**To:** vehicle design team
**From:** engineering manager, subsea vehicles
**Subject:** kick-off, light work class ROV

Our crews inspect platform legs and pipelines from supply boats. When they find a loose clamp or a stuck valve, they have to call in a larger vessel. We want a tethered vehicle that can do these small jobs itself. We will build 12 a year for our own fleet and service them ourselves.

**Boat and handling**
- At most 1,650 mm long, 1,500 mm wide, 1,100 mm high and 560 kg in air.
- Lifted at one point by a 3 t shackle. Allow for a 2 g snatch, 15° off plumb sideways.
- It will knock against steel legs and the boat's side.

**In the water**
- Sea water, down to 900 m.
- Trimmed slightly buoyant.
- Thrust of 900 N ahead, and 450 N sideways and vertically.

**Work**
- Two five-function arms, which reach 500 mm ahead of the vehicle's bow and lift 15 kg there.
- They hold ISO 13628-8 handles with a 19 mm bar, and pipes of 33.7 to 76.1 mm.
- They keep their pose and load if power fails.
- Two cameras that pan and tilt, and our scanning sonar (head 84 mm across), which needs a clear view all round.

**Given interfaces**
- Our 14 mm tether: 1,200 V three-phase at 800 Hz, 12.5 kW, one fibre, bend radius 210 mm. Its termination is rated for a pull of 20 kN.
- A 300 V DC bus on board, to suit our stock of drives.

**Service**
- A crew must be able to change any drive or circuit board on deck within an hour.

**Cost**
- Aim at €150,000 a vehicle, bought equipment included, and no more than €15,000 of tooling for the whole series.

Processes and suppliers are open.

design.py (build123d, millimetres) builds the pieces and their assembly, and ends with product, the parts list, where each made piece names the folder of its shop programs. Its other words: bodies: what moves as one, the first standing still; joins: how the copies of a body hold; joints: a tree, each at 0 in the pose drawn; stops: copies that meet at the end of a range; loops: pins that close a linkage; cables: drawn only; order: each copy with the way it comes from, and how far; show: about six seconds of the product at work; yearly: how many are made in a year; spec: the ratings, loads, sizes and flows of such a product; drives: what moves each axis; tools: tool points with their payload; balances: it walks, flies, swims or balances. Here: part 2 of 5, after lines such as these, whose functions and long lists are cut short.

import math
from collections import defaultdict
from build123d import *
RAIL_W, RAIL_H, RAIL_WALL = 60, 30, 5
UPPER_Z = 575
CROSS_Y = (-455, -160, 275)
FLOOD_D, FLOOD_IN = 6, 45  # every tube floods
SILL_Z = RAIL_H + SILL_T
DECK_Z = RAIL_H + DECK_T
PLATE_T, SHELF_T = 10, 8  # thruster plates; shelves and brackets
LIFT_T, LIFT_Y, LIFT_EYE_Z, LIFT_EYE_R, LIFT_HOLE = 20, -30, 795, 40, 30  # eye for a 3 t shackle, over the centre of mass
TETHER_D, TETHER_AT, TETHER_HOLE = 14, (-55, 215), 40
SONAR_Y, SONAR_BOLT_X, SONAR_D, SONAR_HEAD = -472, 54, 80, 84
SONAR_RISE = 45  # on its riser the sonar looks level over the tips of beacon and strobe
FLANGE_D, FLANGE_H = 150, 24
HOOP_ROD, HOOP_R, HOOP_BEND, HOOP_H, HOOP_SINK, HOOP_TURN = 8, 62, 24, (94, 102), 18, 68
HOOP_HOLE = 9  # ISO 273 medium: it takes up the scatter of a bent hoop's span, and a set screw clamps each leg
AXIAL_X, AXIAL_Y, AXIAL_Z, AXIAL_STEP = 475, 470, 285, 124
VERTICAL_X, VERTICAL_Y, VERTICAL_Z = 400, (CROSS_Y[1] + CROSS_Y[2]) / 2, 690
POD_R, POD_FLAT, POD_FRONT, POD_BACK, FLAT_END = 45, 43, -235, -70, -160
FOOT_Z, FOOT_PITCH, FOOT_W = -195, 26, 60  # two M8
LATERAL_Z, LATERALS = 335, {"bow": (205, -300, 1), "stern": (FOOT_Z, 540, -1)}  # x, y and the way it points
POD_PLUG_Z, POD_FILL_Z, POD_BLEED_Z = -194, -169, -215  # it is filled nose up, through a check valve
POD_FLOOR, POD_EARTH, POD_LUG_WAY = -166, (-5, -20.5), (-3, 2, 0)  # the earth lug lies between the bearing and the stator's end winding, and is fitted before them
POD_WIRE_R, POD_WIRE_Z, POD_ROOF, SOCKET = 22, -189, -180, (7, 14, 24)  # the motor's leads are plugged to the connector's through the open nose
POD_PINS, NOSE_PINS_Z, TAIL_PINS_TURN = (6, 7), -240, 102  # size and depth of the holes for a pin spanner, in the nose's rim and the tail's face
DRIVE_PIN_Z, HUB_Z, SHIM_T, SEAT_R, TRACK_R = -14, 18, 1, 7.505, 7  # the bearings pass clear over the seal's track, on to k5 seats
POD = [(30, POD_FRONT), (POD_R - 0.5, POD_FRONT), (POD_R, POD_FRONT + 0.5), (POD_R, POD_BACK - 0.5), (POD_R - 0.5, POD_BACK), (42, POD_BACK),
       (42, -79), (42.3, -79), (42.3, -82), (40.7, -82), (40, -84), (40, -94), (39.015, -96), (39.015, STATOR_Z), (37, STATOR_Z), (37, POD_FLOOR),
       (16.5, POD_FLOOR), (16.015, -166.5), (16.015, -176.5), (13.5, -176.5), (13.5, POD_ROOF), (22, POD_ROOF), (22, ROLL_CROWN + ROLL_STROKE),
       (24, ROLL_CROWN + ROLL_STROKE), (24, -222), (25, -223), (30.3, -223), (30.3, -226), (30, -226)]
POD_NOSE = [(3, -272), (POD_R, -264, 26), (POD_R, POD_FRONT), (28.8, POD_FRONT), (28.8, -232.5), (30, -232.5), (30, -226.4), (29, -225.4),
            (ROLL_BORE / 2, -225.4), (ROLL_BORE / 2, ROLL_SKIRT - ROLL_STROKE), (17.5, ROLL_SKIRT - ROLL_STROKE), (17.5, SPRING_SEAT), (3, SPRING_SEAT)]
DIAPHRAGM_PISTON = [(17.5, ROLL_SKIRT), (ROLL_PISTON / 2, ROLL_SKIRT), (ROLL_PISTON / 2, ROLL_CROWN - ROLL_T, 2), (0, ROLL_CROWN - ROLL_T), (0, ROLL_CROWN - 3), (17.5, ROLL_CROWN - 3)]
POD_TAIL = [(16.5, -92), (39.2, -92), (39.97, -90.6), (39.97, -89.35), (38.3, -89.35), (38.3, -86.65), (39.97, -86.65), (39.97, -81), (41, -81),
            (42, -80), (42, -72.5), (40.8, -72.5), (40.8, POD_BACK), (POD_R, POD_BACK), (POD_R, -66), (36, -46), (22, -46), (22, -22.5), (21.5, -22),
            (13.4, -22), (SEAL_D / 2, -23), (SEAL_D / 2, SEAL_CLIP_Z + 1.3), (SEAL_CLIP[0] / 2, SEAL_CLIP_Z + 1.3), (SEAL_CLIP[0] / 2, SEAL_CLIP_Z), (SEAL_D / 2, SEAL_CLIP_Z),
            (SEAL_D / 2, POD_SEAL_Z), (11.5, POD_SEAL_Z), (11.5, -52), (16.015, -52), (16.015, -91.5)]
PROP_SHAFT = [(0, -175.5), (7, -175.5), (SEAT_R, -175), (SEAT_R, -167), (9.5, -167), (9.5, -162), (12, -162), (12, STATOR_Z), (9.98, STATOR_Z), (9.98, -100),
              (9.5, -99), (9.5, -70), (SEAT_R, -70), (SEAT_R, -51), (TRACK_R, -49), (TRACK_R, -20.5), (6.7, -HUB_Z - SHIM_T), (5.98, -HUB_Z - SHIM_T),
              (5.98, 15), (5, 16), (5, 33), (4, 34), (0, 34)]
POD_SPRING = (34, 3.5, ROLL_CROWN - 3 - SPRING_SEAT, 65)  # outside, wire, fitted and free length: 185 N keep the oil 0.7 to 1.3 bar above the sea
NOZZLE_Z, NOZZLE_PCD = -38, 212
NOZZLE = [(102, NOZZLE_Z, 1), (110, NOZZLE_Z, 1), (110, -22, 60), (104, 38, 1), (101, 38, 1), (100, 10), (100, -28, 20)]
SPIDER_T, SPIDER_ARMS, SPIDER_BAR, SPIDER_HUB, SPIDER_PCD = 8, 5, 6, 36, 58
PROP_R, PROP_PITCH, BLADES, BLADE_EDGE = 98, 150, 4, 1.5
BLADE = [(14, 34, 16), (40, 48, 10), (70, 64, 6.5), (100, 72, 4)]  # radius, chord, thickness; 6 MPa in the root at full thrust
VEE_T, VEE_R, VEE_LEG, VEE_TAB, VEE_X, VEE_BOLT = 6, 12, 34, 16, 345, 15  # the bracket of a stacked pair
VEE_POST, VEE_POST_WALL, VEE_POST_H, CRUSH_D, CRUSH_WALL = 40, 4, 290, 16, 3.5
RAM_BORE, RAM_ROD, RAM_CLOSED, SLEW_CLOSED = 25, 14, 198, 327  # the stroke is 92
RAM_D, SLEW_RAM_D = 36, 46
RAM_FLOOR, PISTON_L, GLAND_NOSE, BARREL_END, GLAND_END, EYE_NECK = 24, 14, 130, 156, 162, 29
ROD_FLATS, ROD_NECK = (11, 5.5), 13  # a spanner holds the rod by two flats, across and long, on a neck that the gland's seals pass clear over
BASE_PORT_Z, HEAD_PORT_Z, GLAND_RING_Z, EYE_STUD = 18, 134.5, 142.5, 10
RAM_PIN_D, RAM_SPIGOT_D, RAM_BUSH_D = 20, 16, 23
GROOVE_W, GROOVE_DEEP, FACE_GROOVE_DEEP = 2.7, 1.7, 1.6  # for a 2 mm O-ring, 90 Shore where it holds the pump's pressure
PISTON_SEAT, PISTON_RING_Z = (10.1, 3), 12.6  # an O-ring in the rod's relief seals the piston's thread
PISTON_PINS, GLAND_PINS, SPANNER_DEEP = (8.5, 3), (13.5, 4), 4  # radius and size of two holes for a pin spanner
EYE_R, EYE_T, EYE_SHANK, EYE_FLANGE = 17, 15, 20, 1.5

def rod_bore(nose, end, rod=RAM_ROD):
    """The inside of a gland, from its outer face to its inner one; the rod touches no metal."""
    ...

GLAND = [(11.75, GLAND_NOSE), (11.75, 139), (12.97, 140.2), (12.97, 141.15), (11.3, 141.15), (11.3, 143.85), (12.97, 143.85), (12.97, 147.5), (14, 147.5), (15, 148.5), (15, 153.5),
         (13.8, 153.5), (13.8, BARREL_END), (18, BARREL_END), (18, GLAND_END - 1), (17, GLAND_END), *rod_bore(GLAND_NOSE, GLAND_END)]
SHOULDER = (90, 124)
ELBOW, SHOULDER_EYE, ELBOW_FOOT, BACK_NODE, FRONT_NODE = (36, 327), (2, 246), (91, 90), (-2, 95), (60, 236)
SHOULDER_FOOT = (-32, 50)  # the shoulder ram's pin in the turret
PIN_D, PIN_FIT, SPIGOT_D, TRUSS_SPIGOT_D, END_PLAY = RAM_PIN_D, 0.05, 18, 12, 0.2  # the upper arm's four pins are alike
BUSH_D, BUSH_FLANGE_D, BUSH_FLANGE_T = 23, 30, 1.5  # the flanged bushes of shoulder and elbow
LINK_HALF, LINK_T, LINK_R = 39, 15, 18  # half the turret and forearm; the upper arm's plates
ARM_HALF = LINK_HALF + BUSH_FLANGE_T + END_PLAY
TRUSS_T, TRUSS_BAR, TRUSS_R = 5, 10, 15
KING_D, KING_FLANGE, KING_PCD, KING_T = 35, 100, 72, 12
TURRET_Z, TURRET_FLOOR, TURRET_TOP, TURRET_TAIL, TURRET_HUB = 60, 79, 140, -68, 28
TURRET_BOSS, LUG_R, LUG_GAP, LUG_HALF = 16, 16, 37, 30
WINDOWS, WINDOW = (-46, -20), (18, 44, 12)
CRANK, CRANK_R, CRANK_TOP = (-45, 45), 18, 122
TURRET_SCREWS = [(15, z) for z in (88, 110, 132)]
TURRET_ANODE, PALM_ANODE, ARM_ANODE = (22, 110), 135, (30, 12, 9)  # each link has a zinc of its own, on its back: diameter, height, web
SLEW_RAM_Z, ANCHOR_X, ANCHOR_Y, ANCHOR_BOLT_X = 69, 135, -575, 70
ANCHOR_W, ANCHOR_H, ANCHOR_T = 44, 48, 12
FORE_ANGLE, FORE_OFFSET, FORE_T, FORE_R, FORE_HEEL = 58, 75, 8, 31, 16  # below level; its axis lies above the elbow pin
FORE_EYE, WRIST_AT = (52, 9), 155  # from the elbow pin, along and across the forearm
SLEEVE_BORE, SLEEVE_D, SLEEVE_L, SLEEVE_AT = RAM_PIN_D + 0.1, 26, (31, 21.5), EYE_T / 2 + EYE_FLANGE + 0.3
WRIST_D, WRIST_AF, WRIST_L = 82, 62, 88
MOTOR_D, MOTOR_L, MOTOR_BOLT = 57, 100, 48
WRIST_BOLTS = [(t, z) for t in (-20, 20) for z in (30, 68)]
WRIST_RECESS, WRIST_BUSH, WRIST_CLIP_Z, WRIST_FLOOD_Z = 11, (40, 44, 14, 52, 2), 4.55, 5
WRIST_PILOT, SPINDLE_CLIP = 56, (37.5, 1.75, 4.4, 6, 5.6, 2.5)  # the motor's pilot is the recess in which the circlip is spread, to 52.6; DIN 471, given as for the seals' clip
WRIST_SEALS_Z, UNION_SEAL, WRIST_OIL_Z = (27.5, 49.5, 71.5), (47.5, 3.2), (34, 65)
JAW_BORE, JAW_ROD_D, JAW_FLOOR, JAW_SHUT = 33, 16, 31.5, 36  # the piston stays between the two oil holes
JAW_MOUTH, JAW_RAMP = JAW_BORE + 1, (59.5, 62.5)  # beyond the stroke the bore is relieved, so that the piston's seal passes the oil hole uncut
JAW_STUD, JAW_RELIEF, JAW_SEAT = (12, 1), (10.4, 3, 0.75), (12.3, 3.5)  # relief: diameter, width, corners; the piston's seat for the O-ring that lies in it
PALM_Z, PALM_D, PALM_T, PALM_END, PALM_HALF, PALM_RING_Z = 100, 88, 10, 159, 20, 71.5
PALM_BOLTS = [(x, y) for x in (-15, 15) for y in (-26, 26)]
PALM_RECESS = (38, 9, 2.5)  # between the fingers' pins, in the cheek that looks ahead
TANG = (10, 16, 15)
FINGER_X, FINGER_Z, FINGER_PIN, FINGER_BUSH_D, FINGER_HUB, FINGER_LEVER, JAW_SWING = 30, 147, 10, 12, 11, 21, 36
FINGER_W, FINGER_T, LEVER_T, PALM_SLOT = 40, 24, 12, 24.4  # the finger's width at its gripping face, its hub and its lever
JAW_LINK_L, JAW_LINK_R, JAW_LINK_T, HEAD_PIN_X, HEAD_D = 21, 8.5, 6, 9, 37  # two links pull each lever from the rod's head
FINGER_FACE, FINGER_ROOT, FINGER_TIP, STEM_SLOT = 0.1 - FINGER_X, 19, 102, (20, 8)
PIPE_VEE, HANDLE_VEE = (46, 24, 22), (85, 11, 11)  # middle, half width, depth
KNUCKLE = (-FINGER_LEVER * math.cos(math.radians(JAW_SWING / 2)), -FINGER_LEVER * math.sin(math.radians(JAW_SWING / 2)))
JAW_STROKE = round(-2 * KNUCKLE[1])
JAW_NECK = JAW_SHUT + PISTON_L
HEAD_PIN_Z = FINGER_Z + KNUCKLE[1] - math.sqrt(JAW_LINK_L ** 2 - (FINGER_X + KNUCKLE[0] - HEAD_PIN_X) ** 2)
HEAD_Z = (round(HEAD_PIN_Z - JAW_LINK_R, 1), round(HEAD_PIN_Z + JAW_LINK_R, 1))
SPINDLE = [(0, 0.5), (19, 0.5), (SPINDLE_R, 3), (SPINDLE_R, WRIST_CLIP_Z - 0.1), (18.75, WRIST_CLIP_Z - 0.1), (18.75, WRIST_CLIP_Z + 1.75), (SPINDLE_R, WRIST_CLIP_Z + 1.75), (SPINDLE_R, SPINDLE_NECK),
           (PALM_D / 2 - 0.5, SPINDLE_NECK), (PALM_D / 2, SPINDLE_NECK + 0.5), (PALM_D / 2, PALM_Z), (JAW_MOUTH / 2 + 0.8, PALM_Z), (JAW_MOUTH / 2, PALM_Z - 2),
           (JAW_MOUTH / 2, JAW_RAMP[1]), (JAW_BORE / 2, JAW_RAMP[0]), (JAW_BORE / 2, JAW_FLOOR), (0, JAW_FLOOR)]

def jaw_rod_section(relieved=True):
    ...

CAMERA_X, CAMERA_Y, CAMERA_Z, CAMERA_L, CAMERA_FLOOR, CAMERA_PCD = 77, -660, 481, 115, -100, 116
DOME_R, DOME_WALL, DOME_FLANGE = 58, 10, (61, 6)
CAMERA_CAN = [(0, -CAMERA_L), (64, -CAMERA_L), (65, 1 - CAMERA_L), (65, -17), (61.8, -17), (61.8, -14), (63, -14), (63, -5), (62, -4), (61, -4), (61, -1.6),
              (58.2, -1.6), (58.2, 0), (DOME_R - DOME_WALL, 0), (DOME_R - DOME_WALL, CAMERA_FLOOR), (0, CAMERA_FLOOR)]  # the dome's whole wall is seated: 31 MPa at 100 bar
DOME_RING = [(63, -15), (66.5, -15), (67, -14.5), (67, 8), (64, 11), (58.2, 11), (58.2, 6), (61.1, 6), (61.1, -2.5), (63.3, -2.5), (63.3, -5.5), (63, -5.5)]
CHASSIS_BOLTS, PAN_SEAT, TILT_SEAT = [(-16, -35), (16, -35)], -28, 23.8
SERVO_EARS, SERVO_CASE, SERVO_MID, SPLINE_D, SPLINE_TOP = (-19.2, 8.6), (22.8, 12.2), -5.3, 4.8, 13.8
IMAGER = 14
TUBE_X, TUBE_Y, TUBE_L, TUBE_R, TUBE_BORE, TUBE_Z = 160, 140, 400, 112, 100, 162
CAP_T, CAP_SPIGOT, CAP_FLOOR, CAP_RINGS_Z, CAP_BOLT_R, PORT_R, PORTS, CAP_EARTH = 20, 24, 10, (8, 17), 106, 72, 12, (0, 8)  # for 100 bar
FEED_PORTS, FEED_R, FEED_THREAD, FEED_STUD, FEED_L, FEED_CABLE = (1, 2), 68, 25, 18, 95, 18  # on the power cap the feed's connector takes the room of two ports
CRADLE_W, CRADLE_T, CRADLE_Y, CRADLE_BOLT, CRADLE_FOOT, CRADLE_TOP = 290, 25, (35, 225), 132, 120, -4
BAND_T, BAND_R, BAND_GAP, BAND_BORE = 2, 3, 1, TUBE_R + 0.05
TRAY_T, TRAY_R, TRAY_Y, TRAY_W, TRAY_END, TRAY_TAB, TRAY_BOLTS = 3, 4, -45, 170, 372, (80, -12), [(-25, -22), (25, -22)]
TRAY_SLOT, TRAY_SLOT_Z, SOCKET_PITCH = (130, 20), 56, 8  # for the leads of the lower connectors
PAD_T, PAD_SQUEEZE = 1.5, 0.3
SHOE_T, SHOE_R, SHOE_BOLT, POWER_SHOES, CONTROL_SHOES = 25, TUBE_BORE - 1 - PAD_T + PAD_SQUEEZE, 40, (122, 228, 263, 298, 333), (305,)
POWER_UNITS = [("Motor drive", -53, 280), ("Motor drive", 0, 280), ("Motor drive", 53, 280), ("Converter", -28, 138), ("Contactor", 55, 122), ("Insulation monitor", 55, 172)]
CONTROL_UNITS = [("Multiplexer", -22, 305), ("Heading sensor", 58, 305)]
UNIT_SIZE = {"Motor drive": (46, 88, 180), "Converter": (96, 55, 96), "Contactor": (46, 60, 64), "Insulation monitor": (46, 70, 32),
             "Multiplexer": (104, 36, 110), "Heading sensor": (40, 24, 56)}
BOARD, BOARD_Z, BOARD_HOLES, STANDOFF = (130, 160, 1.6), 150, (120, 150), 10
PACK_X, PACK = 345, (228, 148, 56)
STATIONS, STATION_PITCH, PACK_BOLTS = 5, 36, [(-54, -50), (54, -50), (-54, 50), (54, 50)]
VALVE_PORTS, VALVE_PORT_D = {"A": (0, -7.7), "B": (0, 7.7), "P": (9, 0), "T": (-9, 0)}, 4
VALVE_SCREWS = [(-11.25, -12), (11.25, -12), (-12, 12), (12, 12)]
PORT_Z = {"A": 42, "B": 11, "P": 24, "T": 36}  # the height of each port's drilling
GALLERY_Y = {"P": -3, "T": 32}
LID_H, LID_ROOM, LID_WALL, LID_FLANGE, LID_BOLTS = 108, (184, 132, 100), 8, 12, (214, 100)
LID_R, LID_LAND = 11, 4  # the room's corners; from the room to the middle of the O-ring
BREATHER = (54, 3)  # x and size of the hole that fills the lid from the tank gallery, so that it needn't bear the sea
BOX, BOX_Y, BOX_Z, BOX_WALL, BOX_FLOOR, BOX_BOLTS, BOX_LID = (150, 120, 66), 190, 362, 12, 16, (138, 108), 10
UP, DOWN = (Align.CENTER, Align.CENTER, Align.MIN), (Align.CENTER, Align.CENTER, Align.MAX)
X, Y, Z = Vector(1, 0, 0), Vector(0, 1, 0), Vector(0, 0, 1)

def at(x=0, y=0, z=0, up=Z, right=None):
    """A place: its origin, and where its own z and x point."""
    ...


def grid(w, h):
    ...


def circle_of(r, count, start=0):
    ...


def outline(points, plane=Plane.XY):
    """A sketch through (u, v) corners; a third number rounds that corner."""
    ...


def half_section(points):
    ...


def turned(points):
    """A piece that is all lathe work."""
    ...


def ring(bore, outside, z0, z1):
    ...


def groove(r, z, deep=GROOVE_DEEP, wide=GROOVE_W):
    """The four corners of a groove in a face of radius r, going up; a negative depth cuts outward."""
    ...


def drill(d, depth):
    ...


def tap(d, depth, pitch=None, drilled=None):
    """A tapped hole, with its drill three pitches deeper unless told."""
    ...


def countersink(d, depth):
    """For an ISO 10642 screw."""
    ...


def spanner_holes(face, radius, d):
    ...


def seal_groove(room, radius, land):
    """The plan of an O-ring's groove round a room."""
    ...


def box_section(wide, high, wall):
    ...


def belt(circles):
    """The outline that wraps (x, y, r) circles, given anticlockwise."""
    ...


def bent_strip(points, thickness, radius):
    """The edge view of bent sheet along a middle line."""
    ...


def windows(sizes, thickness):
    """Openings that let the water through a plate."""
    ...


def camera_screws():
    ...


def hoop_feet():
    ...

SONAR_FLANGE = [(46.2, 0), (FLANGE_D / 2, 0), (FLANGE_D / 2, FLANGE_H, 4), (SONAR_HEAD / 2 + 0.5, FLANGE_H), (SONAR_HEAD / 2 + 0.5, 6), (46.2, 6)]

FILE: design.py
def make_sonar_flange():
    with BuildPart() as piece:
        revolve(half_section(SONAR_FLANGE), Axis.Z)
        with Locations(*[at(side * SONAR_BOLT_X, 0, 0, -Z) for side in (-1, 1)]):
            tap(8, 16)
        for x, y in hoop_feet():
            with Locations((x, y, FLANGE_H)):
                drill(HOOP_HOLE, HOOP_SINK)
            with Locations(at(x * FLANGE_D / 2 / HOOP_R, y * FLANGE_D / 2 / HOOP_R, FLANGE_H / 2 + 1, (x, y, 0), Z)):
                drill(5, FLANGE_D / 2 - HOOP_R)  # M5
    return piece.part


def make_sonar_riser():
    with BuildPart() as piece:
        revolve(half_section(ring(SONAR_D + 2, FLANGE_D, 0, SONAR_RISE)), Axis.Z)
        with Locations((-SONAR_BOLT_X, 0, SONAR_RISE), (SONAR_BOLT_X, 0, SONAR_RISE)):
            drill(9, SONAR_RISE)
    return piece.part


def hoop(height):
    with BuildPart() as piece:
        with BuildLine(Plane.XZ):
            FilletPolyline((-HOOP_R, -HOOP_SINK), (-HOOP_R, height), (HOOP_R, height), (HOOP_R, -HOOP_SINK), radius=HOOP_BEND)
        with BuildSketch(Plane.XY.offset(-HOOP_SINK)):
            with Locations((-HOOP_R, 0)):
                Circle(HOOP_ROD / 2)
        sweep()
    return piece.part


def make_low_hoop():
    return hoop(HOOP_H[0] - 0.5)


def make_high_hoop():
    return hoop(HOOP_H[1])


# ======================================================================== Thruster
def make_pod():
    """The foot's flat faces +x, the connector's +y."""
    with BuildPart() as piece:
        revolve(half_section(POD), Axis.Z)
        with Locations(at(POD_FLAT, 0, (POD_FRONT + FLAT_END) / 2, X), at(0, POD_FLAT, (POD_FRONT + FLAT_END) / 2, Y)):
            Box(POD_R, FLAT_END - POD_FRONT, 5, align=UP, mode=Mode.SUBTRACT)
        with Locations(*[at(POD_FLAT, 0, FOOT_Z + side * FOOT_PITCH / 2, X) for side in (-1, 1)]):
            tap(8, 12)
        with Locations(at(0, POD_FLAT, POD_PLUG_Z, Y)):
            tap(16, 10, 1.5, 14)
            drill(8, POD_FLAT - 18)
        with Locations(at(0, POD_FLAT, POD_FILL_Z, Y), at(0, POD_FLAT, POD_BLEED_Z, Y)):
            tap(8, 9, 1, 12)
        with Locations(at(0, POD_FLAT, POD_BLEED_Z, Y)):
            drill(3, POD_FLAT - 22)
        with Locations((*POD_EARTH, POD_FLOOR)):
            tap(4, 10, drilled=11.5)
        with Locations((-POD_WIRE_R, 0, POD_FLOOR)):
            drill(7, POD_FLOOR - POD_WIRE_Z)  # the motor's leads and the earth core
        with Locations((-POD_WIRE_R, 0, POD_WIRE_Z)):
            Cone(0, 3.5, 2.1, align=DOWN, mode=Mode.SUBTRACT)
    return piece.part


def make_diaphragm_piston():
    return turned(DIAPHRAGM_PISTON)


def make_pod_nose():
    with BuildPart() as piece:
        revolve(half_section(POD_NOSE), Axis.Z)
        with Locations(*[at(x, y, NOSE_PINS_Z, (x, y, 0), Z) for x, y in circle_of(POD_R, 3)]):
            drill(*POD_PINS)
    return piece.part


def make_pod_tail():
    with BuildPart() as piece:
        revolve(half_section(POD_TAIL), Axis.Z)
        with Locations(*[(x, y, NOZZLE_Z - SPIDER_T) for x, y in spider_screws()]):
            tap(4, 10)
        with Locations(*[(x, y, NOZZLE_Z - SPIDER_T) for x, y in circle_of(SPIDER_PCD / 2, 2, TAIL_PINS_TURN)]):
            drill(*POD_PINS)
    return piece.part


def make_propeller_shaft():
    with BuildPart() as piece:
        revolve(half_section(PROP_SHAFT), Axis.Z)
        with Locations(at(6, 0, DRIVE_PIN_Z, X)):
            drill(4, 12)
    return piece.part


def make_pod_spring():
    outside, wire, fitted = POD_SPRING[:3]
    return turned(ring(outside - 2 * wire, outside, 0, fitted))


def nozzle_screws():
    return circle_of(NOZZLE_PCD / 2, SPIDER_ARMS)


def spider_screws():
    return circle_of(SPIDER_PCD / 2, 3, 12)


def make_nozzle():
    with BuildPart() as piece:
        revolve(half_section(NOZZLE), Axis.Z)
        with Locations(*[at(x, y, NOZZLE_Z, -Z) for x, y in nozzle_screws()]):
            tap(4, 10)
    return piece.part


def make_nozzle_spider():
    with BuildPart() as piece:
        with BuildSketch() as star:
            Circle(SPIDER_HUB)
            with PolarLocations(0, SPIDER_ARMS):
                Rectangle(NOZZLE_PCD / 2, SPIDER_BAR, align=(Align.MIN, Align.CENTER))
            fillet([v for v in star.vertices() if v.distance_to((0, 0, 0)) < SPIDER_HUB + 1], 8)
            with Locations(*nozzle_screws()):
                Circle(4.5)
            Circle(22.2, mode=Mode.SUBTRACT)
        extrude(amount=SPIDER_T)
        with Locations(*[(x, y, SPIDER_T) for x, y in nozzle_screws() + spider_screws()]):
            drill(4.5, SPIDER_T)
    return piece.part


def blade_section(chord, thick):
    """The same both ways, for equal thrust ahead and astern, with blunt edges."""
    x, y = chord / 2, BLADE_EDGE / 2
    with BuildSketch() as sketch:
        with BuildLine():
            for side in (-1, 1):
                ThreePointArc((-side * x, side * y), (0, side * thick / 2), (side * x, side * y))
                Line((side * x, side * y), (side * x, -side * y))
        make_face()
    return sketch.face()


def make_propeller():
    with BuildPart() as blade:
        for r, chord, thick in BLADE:
            with BuildSketch(Plane.YZ.offset(r)):
                add(Rot(0, 0, math.degrees(math.atan2(PROP_PITCH, 2 * math.pi * r))) * blade_section(chord, thick))
        loft()
        revolve(half_section(ring(2 * PROP_R, 3 * PROP_R, -2 * HUB_Z, 2 * HUB_Z)), Axis.Z, mode=Mode.SUBTRACT)
    with BuildPart() as piece:
        revolve(half_section([(6.1, -HUB_Z), (23, -HUB_Z), (21, 4, 40), (14, HUB_Z), (6.1, HUB_Z)]), Axis.Z)
        with PolarLocations(0, BLADES, 45):
            add(blade.part)
        with Locations((0, 0, DRIVE_PIN_Z + 2.2)):
            Box(31, 4.2, 8, align=DOWN, mode=Mode.SUBTRACT)
    return piece.part


def vee_line():
    """The bracket's middle line: x outboard of the post's face, y up from the pair's middle."""
    s = math.sqrt(0.5)
    seat, cx = POD_FLAT + VEE_T / 2, AXIAL_X - VEE_X
    corner = (cx - s * (seat + VEE_LEG), AXIAL_STEP + s * (VEE_LEG - seat))
    upper = [(VEE_T / 2, corner[1] - corner[0] + VEE_T / 2), corner, (cx + s * (VEE_TAB - seat), AXIAL_STEP - s * (VEE_TAB + seat))]
    return [(x, -y) for x, y in upper[::-1]] + upper


def make_vee_bracket():
    s = math.sqrt(0.5)
    with BuildPart() as piece:
        extrude(bent_strip(vee_line(), VEE_T, VEE_R), FOOT_W / 2, both=True)
        with Locations(*[at(AXIAL_X - VEE_X - s * POD_FLAT, side * (AXIAL_STEP - s * POD_FLAT), z, (1, side, 0), Z) for side in (-1, 1) for z in (-FOOT_PITCH / 2, FOOT_PITCH / 2)]):
            drill(9, VEE_T)
        with Locations(*[at(VEE_T, side * VEE_BOLT, 0, X) for side in (-1, 1)]):
            drill(9, VEE_T)
    return piece.part


def make_thruster_post():
    with BuildPart() as piece:
        extrude(box_section(VEE_POST, VEE_POST, VEE_POST_WALL), VEE_POST_H)
        with Locations(*[at(VEE_POST / 2, 0, AXIAL_Z - RAIL_H + side * VEE_BOLT, X) for side in (-1, 1)]):
            drill(CRUSH_D + 0.2, VEE_POST)
        with Locations(at(0, VEE_POST / 2, FLOOD_IN, Y)):
            drill(FLOOD_D, VEE_POST_WALL)
    return piece.part


def make_crush_tube():
    return turned(ring(CRUSH_D - 2 * CRUSH_WALL, CRUSH_D, 0, VEE_POST))


def make_thruster_hanger():
    """Carries a vertical thruster between two cross members; the origin is the middle of the foot."""
    half, top = (CROSS_Y[2] - CROSS_Y[1] - RAIL_W) / 2, UPPER_Z - VERTICAL_Z - FOOT_Z
    side = [(60, -FOOT_W / 2, 20), (half - 20, top + 4, 10), (half, top + 4), (half, top + RAIL_H - 4), (half - 60, top + RAIL_H - 4, 20), (45, FOOT_W / 2, 20)]
    with BuildPart() as piece:
        extrude(outline(side + [(-p[0], *p[1:]) for p in side[::-1]]), PLATE_T)
        with Locations((0, -FOOT_PITCH / 2, PLATE_T), (0, FOOT_PITCH / 2, PLATE_T)):
            drill(9, PLATE_T)
    return piece.part


def make_thruster_stand():
    """Carries a lateral thruster on the deck."""
    foot, half = DECK_Z - LATERAL_Z, FOOT_W / 2
    with BuildPart() as piece:
        extrude(outline([(-60, foot), (60, foot), (half, -60, 50), (half, 22, 10), (-half, 22, 10), (-half, -60, 50)]), PLATE_T)
        with Locations((-FOOT_PITCH / 2, 0, PLATE_T), (FOOT_PITCH / 2, 0, PLATE_T)):
            drill(9, PLATE_T)
        windows([(0, foot + 95, 44, 150)], PLATE_T)
    return piece.part


# ======================================================================== Rams
def barrel_section(d):
    """Beyond the stroke the bore is relieved, so that the piston's seal passes the head port uncut."""
    r, bore = d / 2, RAM_BORE / 2
    return [(0, -17), (r - 6, -17), (r, -11), (r, BARREL_END - 0.5 - (d - RAM_D) / 2), (RAM_D / 2 - 0.5, BARREL_END), (15, BARREL_END), (15, 149), (15.3, 149), (15.3, 146.5), (13.6, 146.5),
            (13, 145), (13, 128.5), (bore, 126), (bore, RAM_FLOOR), (7, RAM_FLOOR), (7, BASE_PORT_Z - 4), (0, BASE_PORT_Z - 4)]


def barrel(d):
    with BuildPart() as piece:
        revolve(outline(barrel_section(d), Plane.XZ.rotated((0, 0, 180))), Axis.Z)
        with Locations(at(0, d / 2, 0, Y)):
            drill(RAM_BUSH_D, d)
        with Locations(at(d / 2, 0, BASE_PORT_Z, X, Z)):
            tap(8, 8, 1, d / 2 - 4)
        with Locations(at(d / 2, 0, HEAD_PORT_Z, X, Z)):
            drill(8, d / 2 - 10)  # M8 x 1
    return piece.part


def make_ram_barrel():
    return barrel(RAM_D)


def make_slew_barrel():
    return barrel(SLEW_RAM_D)


def make_gland():
    with BuildPart() as piece:
        revolve(half_section(GLAND), Axis.Z)
        spanner_holes(at(z=GLAND_END), *GLAND_PINS)
    return piece.part


PISTONS = {"Piston": (RAM_BORE, 10, PISTON_SEAT, PISTON_PINS), "Jaw piston": (JAW_BORE, JAW_STUD[0], JAW_SEAT, (11, PISTON_PINS[1]))}  # bore, thread, seat, spanner holes


def piston_section(name):
    bore, stud, (seat, deep), _ = PISTONS[name]
    r, seat, floor = bore / 2 - 0.03, seat / 2, PISTON_L - deep
    return [(stud / 2, 0), (r - 0.8, 0), (r, 0.8), *groove(r, PISTON_L / 2, GROOVE_DEEP - 0.03), (r, PISTON_L - 0.8), (r - 0.8, PISTON_L),
            (seat + 0.25, PISTON_L), (seat, PISTON_L - 0.5), (seat, floor), (stud / 2, floor)]


def piston(name):
    with BuildPart() as piece:
        revolve(half_section(piston_section(name)), Axis.Z)
        spanner_holes(at(up=-Z), *PISTONS[name][3])
    return piece.part


def make_piston():
    return piston("Piston")


def make_jaw_piston():
    return piston("Jaw piston")


def rod_section(closed):
    r, z0, z1 = RAM_ROD / 2 - 0.02, RAM_FLOOR + PISTON_L, closed - EYE_NECK
    return [(0, z0 - 13), (4, z0 - 13), (5, z0 - 12), (5, z0 - 2.5), (3.85, z0 - 2.5), (3.85, z0), (r - 0.2, z0), (r, z0 + 0.2), (r, z1 - ROD_FLATS[1] - 1.5),
            (ROD_NECK / 2, z1 - ROD_FLATS[1]), (ROD_NECK / 2, z1), (4.25, z1), (4.25, z1 + 1.7), (5, z1 + 1.7), (5, z1 + EYE_STUD - 0.7), (4.3, z1 + EYE_STUD), (0, z1 + EYE_STUD)]


def ram_rod(closed):
    across, long = ROD_FLATS
    with BuildPart() as piece:
        revolve(half_section(rod_section(closed)), Axis.Z)
        with Locations(*[(side * (across + RAM_ROD) / 2, 0, closed - EYE_NECK) for side in (-1, 1)]):
            Box(RAM_ROD, RAM_ROD, long, align=DOWN, mode=Mode.SUBTRACT)
    return piece.part


def make_ram_rod():
    return ram_rod(RAM_CLOSED)


def make_slew_rod():
    return ram_rod(SLEW_CLOSED)


def make_rod_eye():
    with BuildPart() as piece:
        with BuildSketch(Plane.XZ) as eye:
            Circle(EYE_R)
            Rectangle(EYE_SHANK, EYE_NECK, align=(Align.CENTER, Align.MAX))
            fillet([v for v in eye.vertices() if -EYE_R < v.Y < -1], 8)
            Circle(RAM_BUSH_D / 2, mode=Mode.SUBTRACT)
        extrude(amount=EYE_T / 2, both=True)
        with Locations(at(0, 0, -EYE_NECK, -Z)):
            tap(10, EYE_STUD + 1.5, 1, EYE_STUD + 3.2)  # it ends short of the bush's seat
    return piece.part


# ======================================================================== Arms
KING_TOP = TURRET_TOP + 2 + END_PLAY - SILL_Z
KING_POST = [(0, 0), (KING_FLANGE / 2, 0), (KING_FLANGE / 2, KING_T - 1), (KING_FLANGE / 2 - 1, KING_T), (23.5, KING_T), (23.5, KING_T + 1), (KING_D / 2 - 0.03, KING_T + 1),
             (KING_D / 2 - 0.03, KING_TOP - 1), (KING_D / 2 - 1, KING_TOP), (0, KING_TOP)]


def make_king_post():
    with BuildPart() as piece:
        revolve(half_section(KING_POST), Axis.Z)
        with Locations(*[(x, y, KING_T) for x, y in circle_of(KING_PCD / 2, 4, 45)]):
            countersink(10, KING_T)
        with Locations((0, 0, KING_TOP)):
            tap(10, 16)
    return piece.part


def make_king_cap():
    with BuildPart() as piece:
        Cylinder(23.5, SHELF_T, align=UP)
        with Locations((0, 0, SHELF_T)):
            countersink(10, SHELF_T)
    return piece.part


def make_starboard_turret():
    px, pz = SHOULDER
    lx, lz = px + SHOULDER_FOOT[0], pz + SHOULDER_FOOT[1]
    with BuildPart() as piece:
        extrude(outline([(TURRET_TAIL, TURRET_FLOOR), (px - 12, TURRET_FLOOR, 15), (px + TURRET_BOSS, pz - 16, 15), (px + TURRET_BOSS, TURRET_TOP, TURRET_BOSS - 1),
                         (TURRET_TAIL, TURRET_TOP)], Plane.XZ), LINK_HALF, both=True)
        with Locations((0, 0, TURRET_Z)):
            Cylinder(TURRET_HUB, TURRET_FLOOR - TURRET_Z, align=UP)
        lug = outline([(lx - LUG_R - 12, TURRET_TOP - 1), (lx - LUG_R - 12, TURRET_TOP), (lx - LUG_R, TURRET_TOP, 9), (lx - LUG_R, lz + LUG_R, LUG_R - 1),
                       (lx + LUG_R, lz + LUG_R, LUG_R - 1), (lx + LUG_R, TURRET_TOP, 9), (lx + LUG_R + 10, TURRET_TOP), (lx + LUG_R + 10, TURRET_TOP - 1)], Plane.XZ)
        for side in (-1, 1):
            extrude(Pos(0, side * LUG_GAP / 2, 0) * lug, LUG_HALF - LUG_GAP / 2, dir=Y * side)
        cx, cy = CRANK
        extrude(outline([(TURRET_TAIL, LINK_HALF - 1), (cx + CRANK_R + 12, LINK_HALF - 1), (cx + CRANK_R + 12, LINK_HALF), (cx + CRANK_R, LINK_HALF, 9),
                         (cx + CRANK_R, cy + CRANK_R, 12), (TURRET_TAIL, cy + CRANK_R, 12)], Plane.XY.offset(TURRET_FLOOR)), CRANK_TOP - TURRET_FLOOR)
        with Locations((cx, cy, TURRET_TOP)):
            drill(RAM_PIN_D + 8, TURRET_TOP - CRANK_TOP)
            drill(RAM_PIN_D, TURRET_TOP - TURRET_FLOOR)
        with Locations((0, 0, TURRET_TOP)):
            drill(KING_D + 4, TURRET_TOP - TURRET_Z)
        with Locations(at(px, -LINK_HALF, pz, -Y)):
            drill(BUSH_D, 2 * LINK_HALF)
        with Locations(at(lx, -LINK_HALF, lz, -Y)):
            drill(RAM_PIN_D, 2 * LINK_HALF)
        with BuildSketch(Plane.XZ.offset(LINK_HALF)):
            with Locations(*[(x, (TURRET_FLOOR + TURRET_TOP) / 2) for x in WINDOWS]):
                RectangleRounded(*WINDOW[:2], 4.5)
        extrude(amount=-WINDOW[2], mode=Mode.SUBTRACT)
        with Locations(*[at(x, -LINK_HALF, z, -Y) for x, z in TURRET_SCREWS]):
            tap(6, 13.5, drilled=15)
        with Locations(at(TURRET_ANODE[0], LINK_HALF, TURRET_ANODE[1], Y)):
            tap(6, 18)
    return piece.part


def make_port_turret():
    with BuildPart() as piece:
        add(make_starboard_turret())
        mirror(about=Plane.XZ, mode=Mode.REPLACE)
    return piece.part


ARM_PINS = [(0, 0), ELBOW_FOOT, ELBOW, SHOULDER_EYE]
TRUSS_NODES = [BACK_NODE, FRONT_NODE]


def make_arm_plate():
    with BuildPart() as piece:
        extrude(belt([(x, y, LINK_R) for x, y in ARM_PINS]), LINK_T, dir=Z)
        for spots, d in ((ARM_PINS, SPIGOT_D), (TRUSS_NODES, 6)):  # the last are M6
            with Locations(*[(x, y, LINK_T) for x, y in spots]):
                drill(d, LINK_T)
    return piece.part


def make_truss():
    bars = [((0, 0), ELBOW_FOOT), (ELBOW_FOOT, FRONT_NODE), (FRONT_NODE, ELBOW), (ELBOW, SHOULDER_EYE), (SHOULDER_EYE, BACK_NODE), (BACK_NODE, (0, 0)),
            (BACK_NODE, ELBOW_FOOT), (BACK_NODE, FRONT_NODE), (SHOULDER_EYE, FRONT_NODE)]
    with BuildPart() as piece:
        with BuildSketch():
            for a, b in bars:
                SlotCenterPoint(((a[0] + b[0]) / 2, (a[1] + b[1]) / 2), b, TRUSS_BAR)
            with Locations(*ARM_PINS):
                Circle(TRUSS_R)
            with Locations(*TRUSS_NODES):
                Circle(TRUSS_BAR / 2 + 4)
                Circle(3.3, mode=Mode.SUBTRACT)
            with Locations(*ARM_PINS):
                Circle(TRUSS_SPIGOT_D / 2 + 0.15, mode=Mode.SUBTRACT)
        extrude(amount=TRUSS_T)
    return piece.part


def pin_section(d, half, *spigots):
    """A pin that is also the spacer between two plates; each spigot is a diameter and a length."""
    r, z, end = (d - PIN_FIT) / 2, half, []
    for spigot, long in spigots:
        edge = 0.5 if r - spigot / 2 > 1 else 0.2  # a narrow shoulder keeps its face
        end += [(r, z - edge), (r - edge, z), (spigot / 2 - 0.015, z)]
        r, z = spigot / 2 - 0.015, z + long
    end += [(r, z - 0.5), (r - 0.5, z), (0, z)]
    return [(x, -z) for x, z in end[::-1]] + end


# The Arm pins' spigots tie the upper arm's two plates against twisting, so these pins are turned from a harder bar than the others
ARM_PIN_GRADE = "strain-hardened bar, ASTM A276 condition B, proof stress 550 MPa or more; not annealed"
PINS = {"Arm pin": (PIN_D, ARM_HALF, (SPIGOT_D, LINK_T - 0.5), (TRUSS_SPIGOT_D, TRUSS_T)),
        "Forearm pin": (RAM_PIN_D, WRIST_AF / 2, (RAM_SPIGOT_D, FORE_T - 0.5)),
        "Anchor pin": (RAM_PIN_D, ANCHOR_H / 2 - 0.1, (RAM_SPIGOT_D, ANCHOR_T - 1))}
PIN_END = ARM_HALF + LINK_T + TRUSS_T - 0.5


def make_arm_pin():
    with BuildPart() as piece:
        revolve(half_section(pin_section(*PINS["Arm pin"])), Axis.Z)
        with Locations(*[at(0, 0, side * PIN_END, Z * side) for side in (-1, 1)]):
            tap(6, 12)
    return piece.part


def make_forearm_pin():
    return turned(pin_section(*PINS["Forearm pin"]))


def make_anchor_pin():
    return turned(pin_section(*PINS["Anchor pin"]))


CLEVIS_GRIP, CLEVIS_R, CLIP = 2 * LUG_HALF + 0.7, (RAM_PIN_D - PIN_FIT) / 2, (12, 23.4, 1.3, 10.3)  # its tail is 16 across, for a DIN 6799 clip of size 12
CLEVIS_PIN = [(0, -CLEVIS_GRIP - 4.5), (7, -CLEVIS_GRIP - 4.5), (8, -CLEVIS_GRIP - 3.5), *groove(8, -CLEVIS_GRIP - 0.675, 8 - CLIP[0] / 2, 1.35)[:3],
              (CLEVIS_R - 0.5, -CLEVIS_GRIP), (CLEVIS_R, 0.5 - CLEVIS_GRIP), (CLEVIS_R, 0), (13, 0), (13, 3), (12, 4), (0, 4)]


def make_clevis_pin():
    return turned(CLEVIS_PIN)

def make_long_sleeve():
    return turned(ring(SLEEVE_BORE, SLEEVE_D, 0, SLEEVE_L[0]))


def make_short_sleeve():
    return turned(ring(SLEEVE_BORE, SLEEVE_D, 0, SLEEVE_L[1]))


def make_forearm_plate():
    low, high, end = FORE_OFFSET - FORE_R, FORE_OFFSET + FORE_R, WRIST_AT + WRIST_L - 4
    with BuildPart() as piece:
        with BuildSketch():
            add(belt([(0, 0, 22), (*FORE_EYE, 20), (110, FORE_OFFSET, FORE_R), (FORE_HEEL, FORE_OFFSET, FORE_R)]))
            add(outline([(100, low), (end, low, 8), (end, high, 8), (100, high)]))
        extrude(amount=FORE_T, dir=Z)
        with Locations((0, 0, FORE_T)):
            drill(BUSH_D, FORE_T)
            with Locations(FORE_EYE):
                drill(RAM_SPIGOT_D, FORE_T)
            with Locations(*[(WRIST_AT + z, FORE_OFFSET + t) for t, z in WRIST_BOLTS], (FORE_HEEL, FORE_OFFSET)):
                drill(6.6, FORE_T)
    return piece.part


HEEL_SPACER = ring(0, 20, -WRIST_AF / 2, WRIST_AF / 2)


def make_heel_spacer():
    with BuildPart() as piece:
        revolve(half_section(HEEL_SPACER), Axis.Z)
        with Locations(*[at(0, 0, side * WRIST_AF / 2, Z * side) for side in (-1, 1)]):
            tap(6, 12)
    return piece.part


def make_anchor_block():
    with BuildPart() as piece:
        Box(2 * ANCHOR_BOLT_X + 60, ANCHOR_W - 4, ANCHOR_H, align=UP)
        with Locations((-ANCHOR_BOLT_X, 0, ANCHOR_H), (ANCHOR_BOLT_X, 0, ANCHOR_H)):
            drill(10.5, ANCHOR_H)
    return piece.part


def make_anchor_plate():
    with BuildPart() as piece:
        with BuildSketch():
            SlotCenterToCenter(2 * ANCHOR_X, ANCHOR_W + 4)
        extrude(amount=ANCHOR_T)
        with Locations((-ANCHOR_BOLT_X, 0, ANCHOR_T), (ANCHOR_BOLT_X, 0, ANCHOR_T)):
            countersink(10, ANCHOR_T)
        with Locations((-ANCHOR_X, 0, ANCHOR_T), (ANCHOR_X, 0, ANCHOR_T)):
            drill(RAM_SPIGOT_D, ANCHOR_T)
    return piece.part


# ======================================================================== Wrist and jaw
def wrist_section():
    land, seat, recess, body = 20.15, WRIST_BUSH[1] / 2, WRIST_PILOT / 2 + 0.015, WRIST_BUSH[2] - WRIST_BUSH[4] + 0.2
    grooves = sorted([groove(land, z, land - UNION_SEAL[0] / 2, UNION_SEAL[1]) for z in WRIST_SEALS_Z] + [groove(land, z, -1, 3) for z in WRIST_OIL_Z], key=lambda g: g[0][1])
    bore = [(WRIST_PILOT / 2 + 0.5, 0), (recess, 0.5), (recess, WRIST_RECESS), (seat + 0.5, WRIST_RECESS), (seat, WRIST_RECESS + 0.5), (seat, WRIST_RECESS + body), (land, WRIST_RECESS + body),
            *[p for g in grooves for p in g], (land, WRIST_L - body), (seat, WRIST_L - body), (seat, WRIST_L - 0.5), (seat + 0.5, WRIST_L)]
    return [(WRIST_D / 2, 0), (WRIST_D / 2, WRIST_L), *bore[::-1]]


def make_wrist_housing():
    with BuildPart() as piece:
        revolve(half_section(wrist_section()), Axis.Z)
        Box(WRIST_AF, WRIST_AF, WRIST_L, align=UP, mode=Mode.INTERSECT)
        with Locations(*[at(x, y, 0, -Z) for x, y in grid(MOTOR_BOLT, MOTOR_BOLT)]):
            tap(5, 11)
        with Locations(*[at(t, side * WRIST_AF / 2, z, Y * side) for t, z in WRIST_BOLTS for side in (-1, 1)]):
            tap(6, 10, drilled=12)
        with Locations(*[at(WRIST_AF / 2, 0, z, X) for z in WRIST_OIL_Z]):
            tap(8, 5.5, 1, 7.2)
            drill(2.5, 10.5)
        with Locations(at(-WRIST_AF / 2, 0, WRIST_FLOOD_Z, -X)):
            drill(4, 6)
    return piece.part


def make_spindle():
    with BuildPart() as piece:
        revolve(half_section(SPINDLE), Axis.Z)
        with BuildSketch():
            SlotCenterToCenter(TANG[1], TANG[0] + 0.1)
        extrude(amount=TANG[2] + 1, mode=Mode.SUBTRACT)
        with Locations(*[at(20, 0, z, X) for z in WRIST_OIL_Z]):
            drill(2.5, 5)
        with Locations(*[(x, y, PALM_Z) for x, y in PALM_BOLTS]):
            drill(6, PALM_T)  # M6
    return piece.part


PALM_NOSE, PALM_FLOOR = JAW_NECK + JAW_STROKE, PALM_Z + PALM_T  # its nose stops the piston when the jaw is open
PALM_R = JAW_MOUTH / 2 - 0.03
PALM = [(13, PALM_NOSE), (13, PALM_NOSE + 4), (PALM_R - 0.8, PALM_NOSE + 4), (PALM_R, PALM_NOSE + 5.5), *groove(PALM_R, PALM_RING_Z, 1.67), (PALM_R, PALM_Z), (PALM_D / 2, PALM_Z),
        (PALM_D / 2, PALM_END - 4), (PALM_D / 2 - 4, PALM_END), (11, PALM_END), (11, PALM_FLOOR), *rod_bore(PALM_NOSE, PALM_FLOOR, JAW_ROD_D)]


def make_palm():
    with BuildPart() as piece:
        revolve(half_section(PALM), Axis.Z)
        with Locations((0, 0, PALM_FLOOR)):
            with Locations((0, -PALM_HALF - 20), (0, PALM_HALF + 20)):
                Box(PALM_D, 40, PALM_D, align=UP, mode=Mode.SUBTRACT)
            Box(PALM_D + 2, PALM_SLOT, PALM_D, align=UP, mode=Mode.SUBTRACT)
            with Locations(*PALM_BOLTS):
                drill(6.6, PALM_T)
        with Locations(*[at(side * FINGER_X, PALM_HALF, FINGER_Z, Y) for side in (-1, 1)]):
            drill(FINGER_PIN - 0.03, 2 * PALM_HALF)
        with Locations(at(0, PALM_HALF, PALM_ANODE, Y)):
            drill(6, PALM_HALF)  # M6
        with BuildSketch(Plane.XZ.offset(PALM_HALF)):
            with Locations((0, FINGER_Z)):
                SlotOverall(*PALM_RECESS[:2])
        extrude(amount=-PALM_RECESS[2], mode=Mode.SUBTRACT)
    return piece.part


def make_jaw_rod():
    with BuildPart() as piece:
        revolve(half_section(jaw_rod_section()), Axis.Z)
        with Locations(*[(0, side * (LEVER_T + HEAD_D) / 2, HEAD_Z[0]) for side in (-1, 1)]):
            Box(HEAD_D, HEAD_D, HEAD_D, align=UP, mode=Mode.SUBTRACT)
        with Locations(*[at(side * HEAD_PIN_X, LEVER_T / 2, HEAD_PIN_Z, Y) for side in (-1, 1)]):
            drill(FINGER_PIN - 0.03, LEVER_T)
    return piece.part


def make_jaw_link():
    with BuildPart() as piece:
        with BuildSketch():
            with Locations((JAW_LINK_L / 2, 0)):
                SlotCenterToCenter(JAW_LINK_L, 2 * JAW_LINK_R)
        extrude(amount=JAW_LINK_T)
        with Locations((0, 0, JAW_LINK_T), (JAW_LINK_L, 0, JAW_LINK_T)):
            drill(FINGER_PIN + 0.05, JAW_LINK_T)
    return piece.part


def make_finger():
    """Drawn flat about its pin: the gripping face toward -x, the tip toward +y."""
    face = [p for y, half, deep in (HANDLE_VEE, PIPE_VEE) for p in ((FINGER_FACE, y + half), (FINGER_FACE + deep, y, 5.2), (FINGER_FACE, y - half))]
    with BuildPart() as piece:
        extrude(outline([(FINGER_HUB, FINGER_ROOT), (FINGER_HUB, PIPE_VEE[0] + 6, 40), (-16, FINGER_TIP, 4), (FINGER_FACE, FINGER_TIP), *face, (FINGER_FACE, FINGER_ROOT)]), FINGER_W / 2, both=True)
        with BuildSketch():
            Circle(FINGER_HUB)
            add(outline([(-FINGER_HUB, 0), (FINGER_HUB, 0), (FINGER_HUB, FINGER_ROOT + 1), (-FINGER_HUB - 6, FINGER_ROOT + 1), (-FINGER_HUB - 6, FINGER_ROOT), (-FINGER_HUB, FINGER_ROOT, 5.2)]))
        extrude(amount=FINGER_T / 2, both=True)
        with BuildSketch() as lever:
            add(belt([(0, 0, FINGER_HUB), (*KNUCKLE, JAW_LINK_R)]))
            add(outline([(-FINGER_HUB, 0), (0, 0), (0, FINGER_ROOT), (-FINGER_HUB, FINGER_ROOT)]))
            fillet(lever.vertices().sort_by_distance((-FINGER_HUB, JAW_LINK_R, 0))[0], 5.2)
        extrude(amount=LEVER_T / 2, both=True)
        with Locations((0, 0, FINGER_T / 2)):
            drill(FINGER_BUSH_D, FINGER_T)
        with Locations((*KNUCKLE, LEVER_T / 2)):
            drill(FINGER_PIN - 0.03, LEVER_T)
        with Locations((FINGER_FACE, HANDLE_VEE[0])):
            Box(2 * STEM_SLOT[1], FINGER_TIP, STEM_SLOT[0], align=(Align.CENTER, Align.MIN, Align.CENTER), mode=Mode.SUBTRACT)
    return piece.part


# ======================================================================== Cameras
def make_camera_can():
    with BuildPart() as piece:
        revolve(half_section(CAMERA_CAN), Axis.Z)
        with Locations(at(0, 0, -CAMERA_L, -Z)):
            drill(16, CAMERA_L + CAMERA_FLOOR)  # M16 x 1.5
            with Locations(*[(x, -y) for x, y in camera_screws()]):
                tap(6, 14)
        with Locations(*[(x, y, CAMERA_FLOOR) for x, y in CHASSIS_BOLTS]):
            tap(4, 7)
    return piece.part


def dome_section():
    with BuildSketch(Plane.XZ) as sketch:
        Circle(DOME_R)
        Rectangle(*DOME_FLANGE, align=Align.MIN)
        Circle(DOME_R - DOME_WALL, mode=Mode.SUBTRACT)
        Rectangle(2 * DOME_R, 2 * DOME_R, align=Align.MIN, mode=Mode.INTERSECT)
    return sketch.sketch.face()


def make_dome():
    with BuildPart() as piece:
        revolve(dome_section(), Axis.Z)
    return piece.part


def make_dome_ring():
    return turned(DOME_RING)


PAN_SERVO, TILT_SERVO = at(0, PAN_SEAT, 0, Y, Z), at(TILT_SEAT, 0, 0, -X, -Y)


def servo_seat(place):
    with Locations(place):
        with Locations((SERVO_MID, 0, 0)):
            Box(SERVO_CASE[0] + 0.5, SERVO_CASE[1] + 0.5, 17, align=DOWN, mode=Mode.SUBTRACT)
        with Locations(*[(x, 0, 0) for x in SERVO_EARS]):
            drill(1.7, 12)


def make_camera_chassis():
    with BuildPart() as piece:
        with Locations((0, PAN_SEAT - 7, CAMERA_FLOOR)):
            Box(44, 14, 4, align=UP)
        with Locations((0, PAN_SEAT - 5, CAMERA_FLOOR)):
            Box(19, 10, 13 - CAMERA_FLOOR, align=UP)
        servo_seat(PAN_SERVO)
        with Locations(*[(x, y, CAMERA_FLOOR + 4) for x, y in CHASSIS_BOLTS]):
            drill(4.5, 4)
    return piece.part


def make_camera_yoke():
    low = PAN_SEAT + SPLINE_TOP - 2.5
    with BuildPart() as piece:
        extrude(outline([(-6, low), (TILT_SEAT + 5, low), (TILT_SEAT + 5, 23), (TILT_SEAT, 23), (TILT_SEAT, low + 4), (-6, low + 4)]), 9, both=True)
        servo_seat(TILT_SERVO)
        with Locations(at(0, low, 0, -Y)):
            drill(SPLINE_D + 0.1, 2.5)
    return piece.part


def make_imager_holder():
    hub = TILT_SEAT - SPLINE_TOP + 2.5
    with BuildPart() as piece:
        Box(IMAGER + 3.2, IMAGER + 3.2, 9)
        with Locations(at(hub, 0, 0, X)):
            Cylinder(4.4, hub - IMAGER / 2 - 0.5, align=DOWN)
            drill(SPLINE_D + 0.1, 2.5)
        Box(IMAGER + 0.2, IMAGER + 0.2, 9, mode=Mode.SUBTRACT)
    return piece.part


# ======================================================================== Pressure housings
def tube_section():
    mouth = [(TUBE_BORE - 1, 30), (TUBE_BORE, 28), (TUBE_BORE, 3), (TUBE_BORE + 1, 0), (TUBE_R, 0)]
    return mouth + [(r, TUBE_L - z) for r, z in mouth[::-1]]


def cap_screws():
    return circle_of(CAP_BOLT_R, 4, 45)


def cap_ports(feed=False):
    return [spot for k, spot in enumerate(circle_of(PORT_R, PORTS, 180 / PORTS)) if not (feed and k in FEED_PORTS)]


FEED_PORT = at(*circle_of(FEED_R, PORTS)[FEED_PORTS[1]], -CAP_T, -Z)


def make_pressure_tube():
    with BuildPart() as piece:
        revolve(half_section(tube_section()), Axis.Z)
        with Locations(*[at(x, y, z, up) for x, y in cap_screws() for z, up in ((0, -Z), (TUBE_L, Z))]):
            tap(5, 11)
    return piece.part


# Two O-rings of 3.5 mm in a 200 mm bore
END_CAP = [(0, -CAP_T), (TUBE_R - 1, -CAP_T), (TUBE_R, 1 - CAP_T), (TUBE_R, 0), (99.95, 0), *[p for z in CAP_RINGS_Z for p in groove(99.95, z, 2.8, 4.7)],
           (99.95, CAP_SPIGOT - 1.5), (99, CAP_SPIGOT), (88, CAP_SPIGOT), (88, CAP_FLOOR), (0, CAP_FLOOR)]


def end_cap(connectors, feed=False):
    with BuildPart() as piece:
        revolve(half_section(END_CAP), Axis.Z)
        with Locations(*[at(x, y, -CAP_T, -Z) for x, y in cap_screws()]):
            drill(5.5, CAP_T)
        with Locations(*[at(x, y, -CAP_T, -Z) for x, y in circle_of(CAP_BOLT_R, 2)]):
            drill(6, CAP_T)  # M6: two screws here jack the cap off the tube
        if connectors:
            with Locations(*[at(x, y, -CAP_T, -Z) for x, y in cap_ports(feed)]):
                tap(16, 12, 1.5, CAP_T + CAP_FLOOR)
            if feed:
                with Locations(FEED_PORT):
                    tap(FEED_THREAD, FEED_STUD + 3, 1.5, CAP_T + CAP_FLOOR)
            with Locations(*[(x, y, CAP_FLOOR) for x, y in TRAY_BOLTS]):
                tap(6, 11)
            with Locations((*CAP_EARTH, CAP_FLOOR)):
                tap(4, 10)
        else:
            with Locations(at(0, PORT_R, -CAP_T, -Z)):
                tap(8, 9, 1, CAP_T + CAP_FLOOR)  # vacuum test port
    return piece.part


def make_connector_cap():
    return end_cap(True)


def make_power_cap():
    return end_cap(True, feed=True)


def make_blind_cap():
    return end_cap(False)


def unit_screws(units):
    return [(x, z + side * (UNIT_SIZE[name][2] / 2 - 10)) for name, x, z in units for side in (-1, 1)]


def board_screws():
    return [(x, BOARD_Z + z) for x, z in grid(*BOARD_HOLES)]


TRAY_NECK = CAP_FLOOR + 30
TRAY_LINE = [(TRAY_TAB[1], CAP_FLOOR + TRAY_T / 2), (TRAY_Y - TRAY_T / 2, CAP_FLOOR + TRAY_T / 2), (TRAY_Y - TRAY_T / 2, TRAY_NECK)]
POWER_TRAY_HOLES = [(x, z, 4.5) for x, z in unit_screws(POWER_UNITS)]
CONTROL_TRAY_HOLES = [(x, z, 4.5) for x, z in unit_screws(CONTROL_UNITS)] + [(x, z, 3.4) for x, z in board_screws()]


def shoe_screws(shoes):
    return [(side * SHOE_BOLT, z) for z in shoes for side in (-1, 1)]


def tray(holes, shoes):
    mid = TRAY_Y - TRAY_T / 2
    with BuildPart() as piece:
        extrude(Plane.YZ * bent_strip(TRAY_LINE, TRAY_T, TRAY_R), TRAY_TAB[0] / 2, both=True)
        with Locations((0, mid, TRAY_NECK)):
            Box(TRAY_W, TRAY_T, TRAY_END - TRAY_NECK, align=UP)
        with Locations(*[(x, y, CAP_FLOOR + TRAY_T) for x, y in TRAY_BOLTS]):
            drill(6.6, TRAY_T)
        with BuildSketch(Plane(at(0, TRAY_Y, TRAY_SLOT_Z, Y))):
            SlotOverall(*TRAY_SLOT)
        extrude(amount=-TRAY_T, mode=Mode.SUBTRACT)
        for x, z, d in holes:
            with Locations(at(x, TRAY_Y, z, Y)):
                drill(d, TRAY_T)
        with Locations(*[at(x, TRAY_Y, z, Y) for x, z in shoe_screws(shoes)]):
            countersink(4, TRAY_T)
    return piece.part


def make_power_tray():
    return tray(POWER_TRAY_HOLES, POWER_SHOES)


def make_control_tray():
    return tray(CONTROL_TRAY_HOLES, CONTROL_SHOES)


def make_tray_shoe():
    """About the tube's axis."""
    top = TRAY_Y - TRAY_T
    with BuildPart() as piece:
        with BuildSketch():
            Circle(SHOE_R)
            with Locations((0, top)):
                Rectangle(TRAY_W - 6, SHOE_R, align=(Align.CENTER, Align.MAX), mode=Mode.INTERSECT)
        extrude(amount=SHOE_T / 2, both=True)
        with Locations(*[at(side * SHOE_BOLT, top, 0, Y) for side in (-1, 1)]):
            tap(4, 11)
    return piece.part


def make_shoe_pad():
    with BuildPart() as piece:
        with BuildSketch():
            Circle(SHOE_R + PAD_T)
            Circle(SHOE_R, mode=Mode.SUBTRACT)
            Rectangle(TRAY_W - 10, 2 * SHOE_R, align=(Align.CENTER, Align.MAX), mode=Mode.INTERSECT)
        extrude(amount=SHOE_T / 2, both=True)
    return piece.part


def make_controller_board():
    with BuildPart() as piece:
        Box(*BOARD, align=UP)
        with Locations(*[(x, y, BOARD[2]) for x, y in grid(*BOARD_HOLES)]):
            drill(3.2, BOARD[2])
    return piece.part


def make_cradle():
    """About the tube's axis."""
    foot = DECK_Z - TUBE_Z
    with BuildPart() as piece:
        with Locations((0, (foot + CRADLE_TOP) / 2, 0)):
            Box(CRADLE_W, CRADLE_TOP - foot, CRADLE_T)
        Cylinder(TUBE_R, CRADLE_T, mode=Mode.SUBTRACT)
        with Locations(*[at(side * x, y, 0, up) for side in (-1, 1) for x, y, up in ((CRADLE_BOLT, CRADLE_TOP, Y), (CRADLE_FOOT, foot, -Y))]):
            tap(8, 24)
    return piece.part


BAND_EAR = CRADLE_TOP + BAND_GAP


def make_tube_band():
    """It is drawn down on the tube across a gap."""
    bend = (BAND_BORE + BAND_T + BAND_R, BAND_EAR + BAND_T + BAND_R)
    sweep_end = math.degrees(math.asin(bend[1] / bend[0]))
    with BuildPart() as piece:
        with BuildSketch():
            with BuildLine():
                x = math.sqrt(bend[0] ** 2 - bend[1] ** 2)
                for r, small, y in ((BAND_BORE, BAND_R + BAND_T, BAND_EAR), (BAND_BORE + BAND_T, BAND_R, BAND_EAR + BAND_T)):
                    arc = CenterArc((0, 0), r, sweep_end, 180 - 2 * sweep_end)
                    for side, end in ((1, arc @ 0), (-1, arc @ 1)):
                        RadiusArc(end, (side * x, y), -side * small)
                        Line((side * x, y), (side * CRADLE_W / 2, y))
                for side in (-1, 1):
                    Line((side * CRADLE_W / 2, BAND_EAR), (side * CRADLE_W / 2, BAND_EAR + BAND_T))
            make_face()
        extrude(amount=CRADLE_T / 2, both=True)
        with Locations(*[at(side * CRADLE_BOLT, BAND_EAR + BAND_T, 0, Y) for side in (-1, 1)]):
            drill(9, BAND_T)
    return piece.part


# ======================================================================== Valve packs and junction box
def stations():
    return [(k - (STATIONS - 1) / 2) * STATION_PITCH for k in range(STATIONS)]


def station_holes(spots):
    return [(x + u, v) for x in stations() for u, v in spots]


def make_manifold():
    """A and B come out at the side. P drops into its gallery, and T crosses to its own by a plugged drilling."""
    length, width, height = PACK
    with BuildPart() as piece:
        Box(*PACK, align=UP)
        for line, (u, v) in VALVE_PORTS.items():
            with Locations(*[(x, y, height) for x, y in station_holes([(u, v)])]):
                drill(VALVE_PORT_D, height - PORT_Z[line])
            if line != "P":
                side = 1 if line == "T" else -1
                with Locations(*[at(x + u, side * width / 2, PORT_Z[line], Y * side) for x in stations()]):
                    tap(8, 9, 1, width / 2 - side * v + VALVE_PORT_D / 2)
        with Locations(*[at(side * length / 2, y, PORT_Z[line], X * side) for side in (-1, 1) for line, y in GALLERY_Y.items()]):
            tap(12, 11, 1.5, length / 2)
        with Locations(*[(x, y, height) for x, y in station_holes(VALVE_SCREWS)]):
            tap(5, 11.5, drilled=12.8)
        with Locations(*[(x, y, height) for x, y in grid(*LID_BOLTS)]):
            tap(6, 15)
        with Locations((BREATHER[0], GALLERY_Y["T"], height)):
            drill(BREATHER[1], height - PORT_Z["T"])
        with Locations(*[at(x, y, 0, -Z) for x, y in PACK_BOLTS]):
            tap(8, 14)
    return piece.part


def make_valve_lid():
    with BuildPart() as piece:
        Box(*PACK[:2], LID_FLANGE, align=UP)
        Box(LID_ROOM[0] + 2 * LID_WALL, PACK[1], LID_H, align=UP)
        with BuildSketch():
            RectangleRounded(*LID_ROOM[:2], LID_R)
        extrude(amount=LID_ROOM[2], mode=Mode.SUBTRACT)
        extrude(seal_groove(LID_ROOM, LID_R, LID_LAND), FACE_GROOVE_DEEP, dir=Z, mode=Mode.SUBTRACT)
        with Locations((0, 0, LID_H)):
            drill(16, LID_H - LID_ROOM[2])  # M16 x 1.5
            with Locations((STATION_PITCH, 0)):
                drill(8, LID_H - LID_ROOM[2])  # M8 x 1
        with Locations(*[(x, y, LID_FLANGE) for x, y in grid(*LID_BOLTS)]):
            drill(6.6, LID_FLANGE)
    return piece.part


BOX_ROOM = (BOX[0] - 2 * BOX_WALL, BOX[1] - 2 * BOX_WALL)
BOX_INLET = at(BOX_Y - TETHER_AT[1], BOX[1] / 2, -TETHER_AT[0] - LIFT_T / 2, Y)  # plumb under the termination
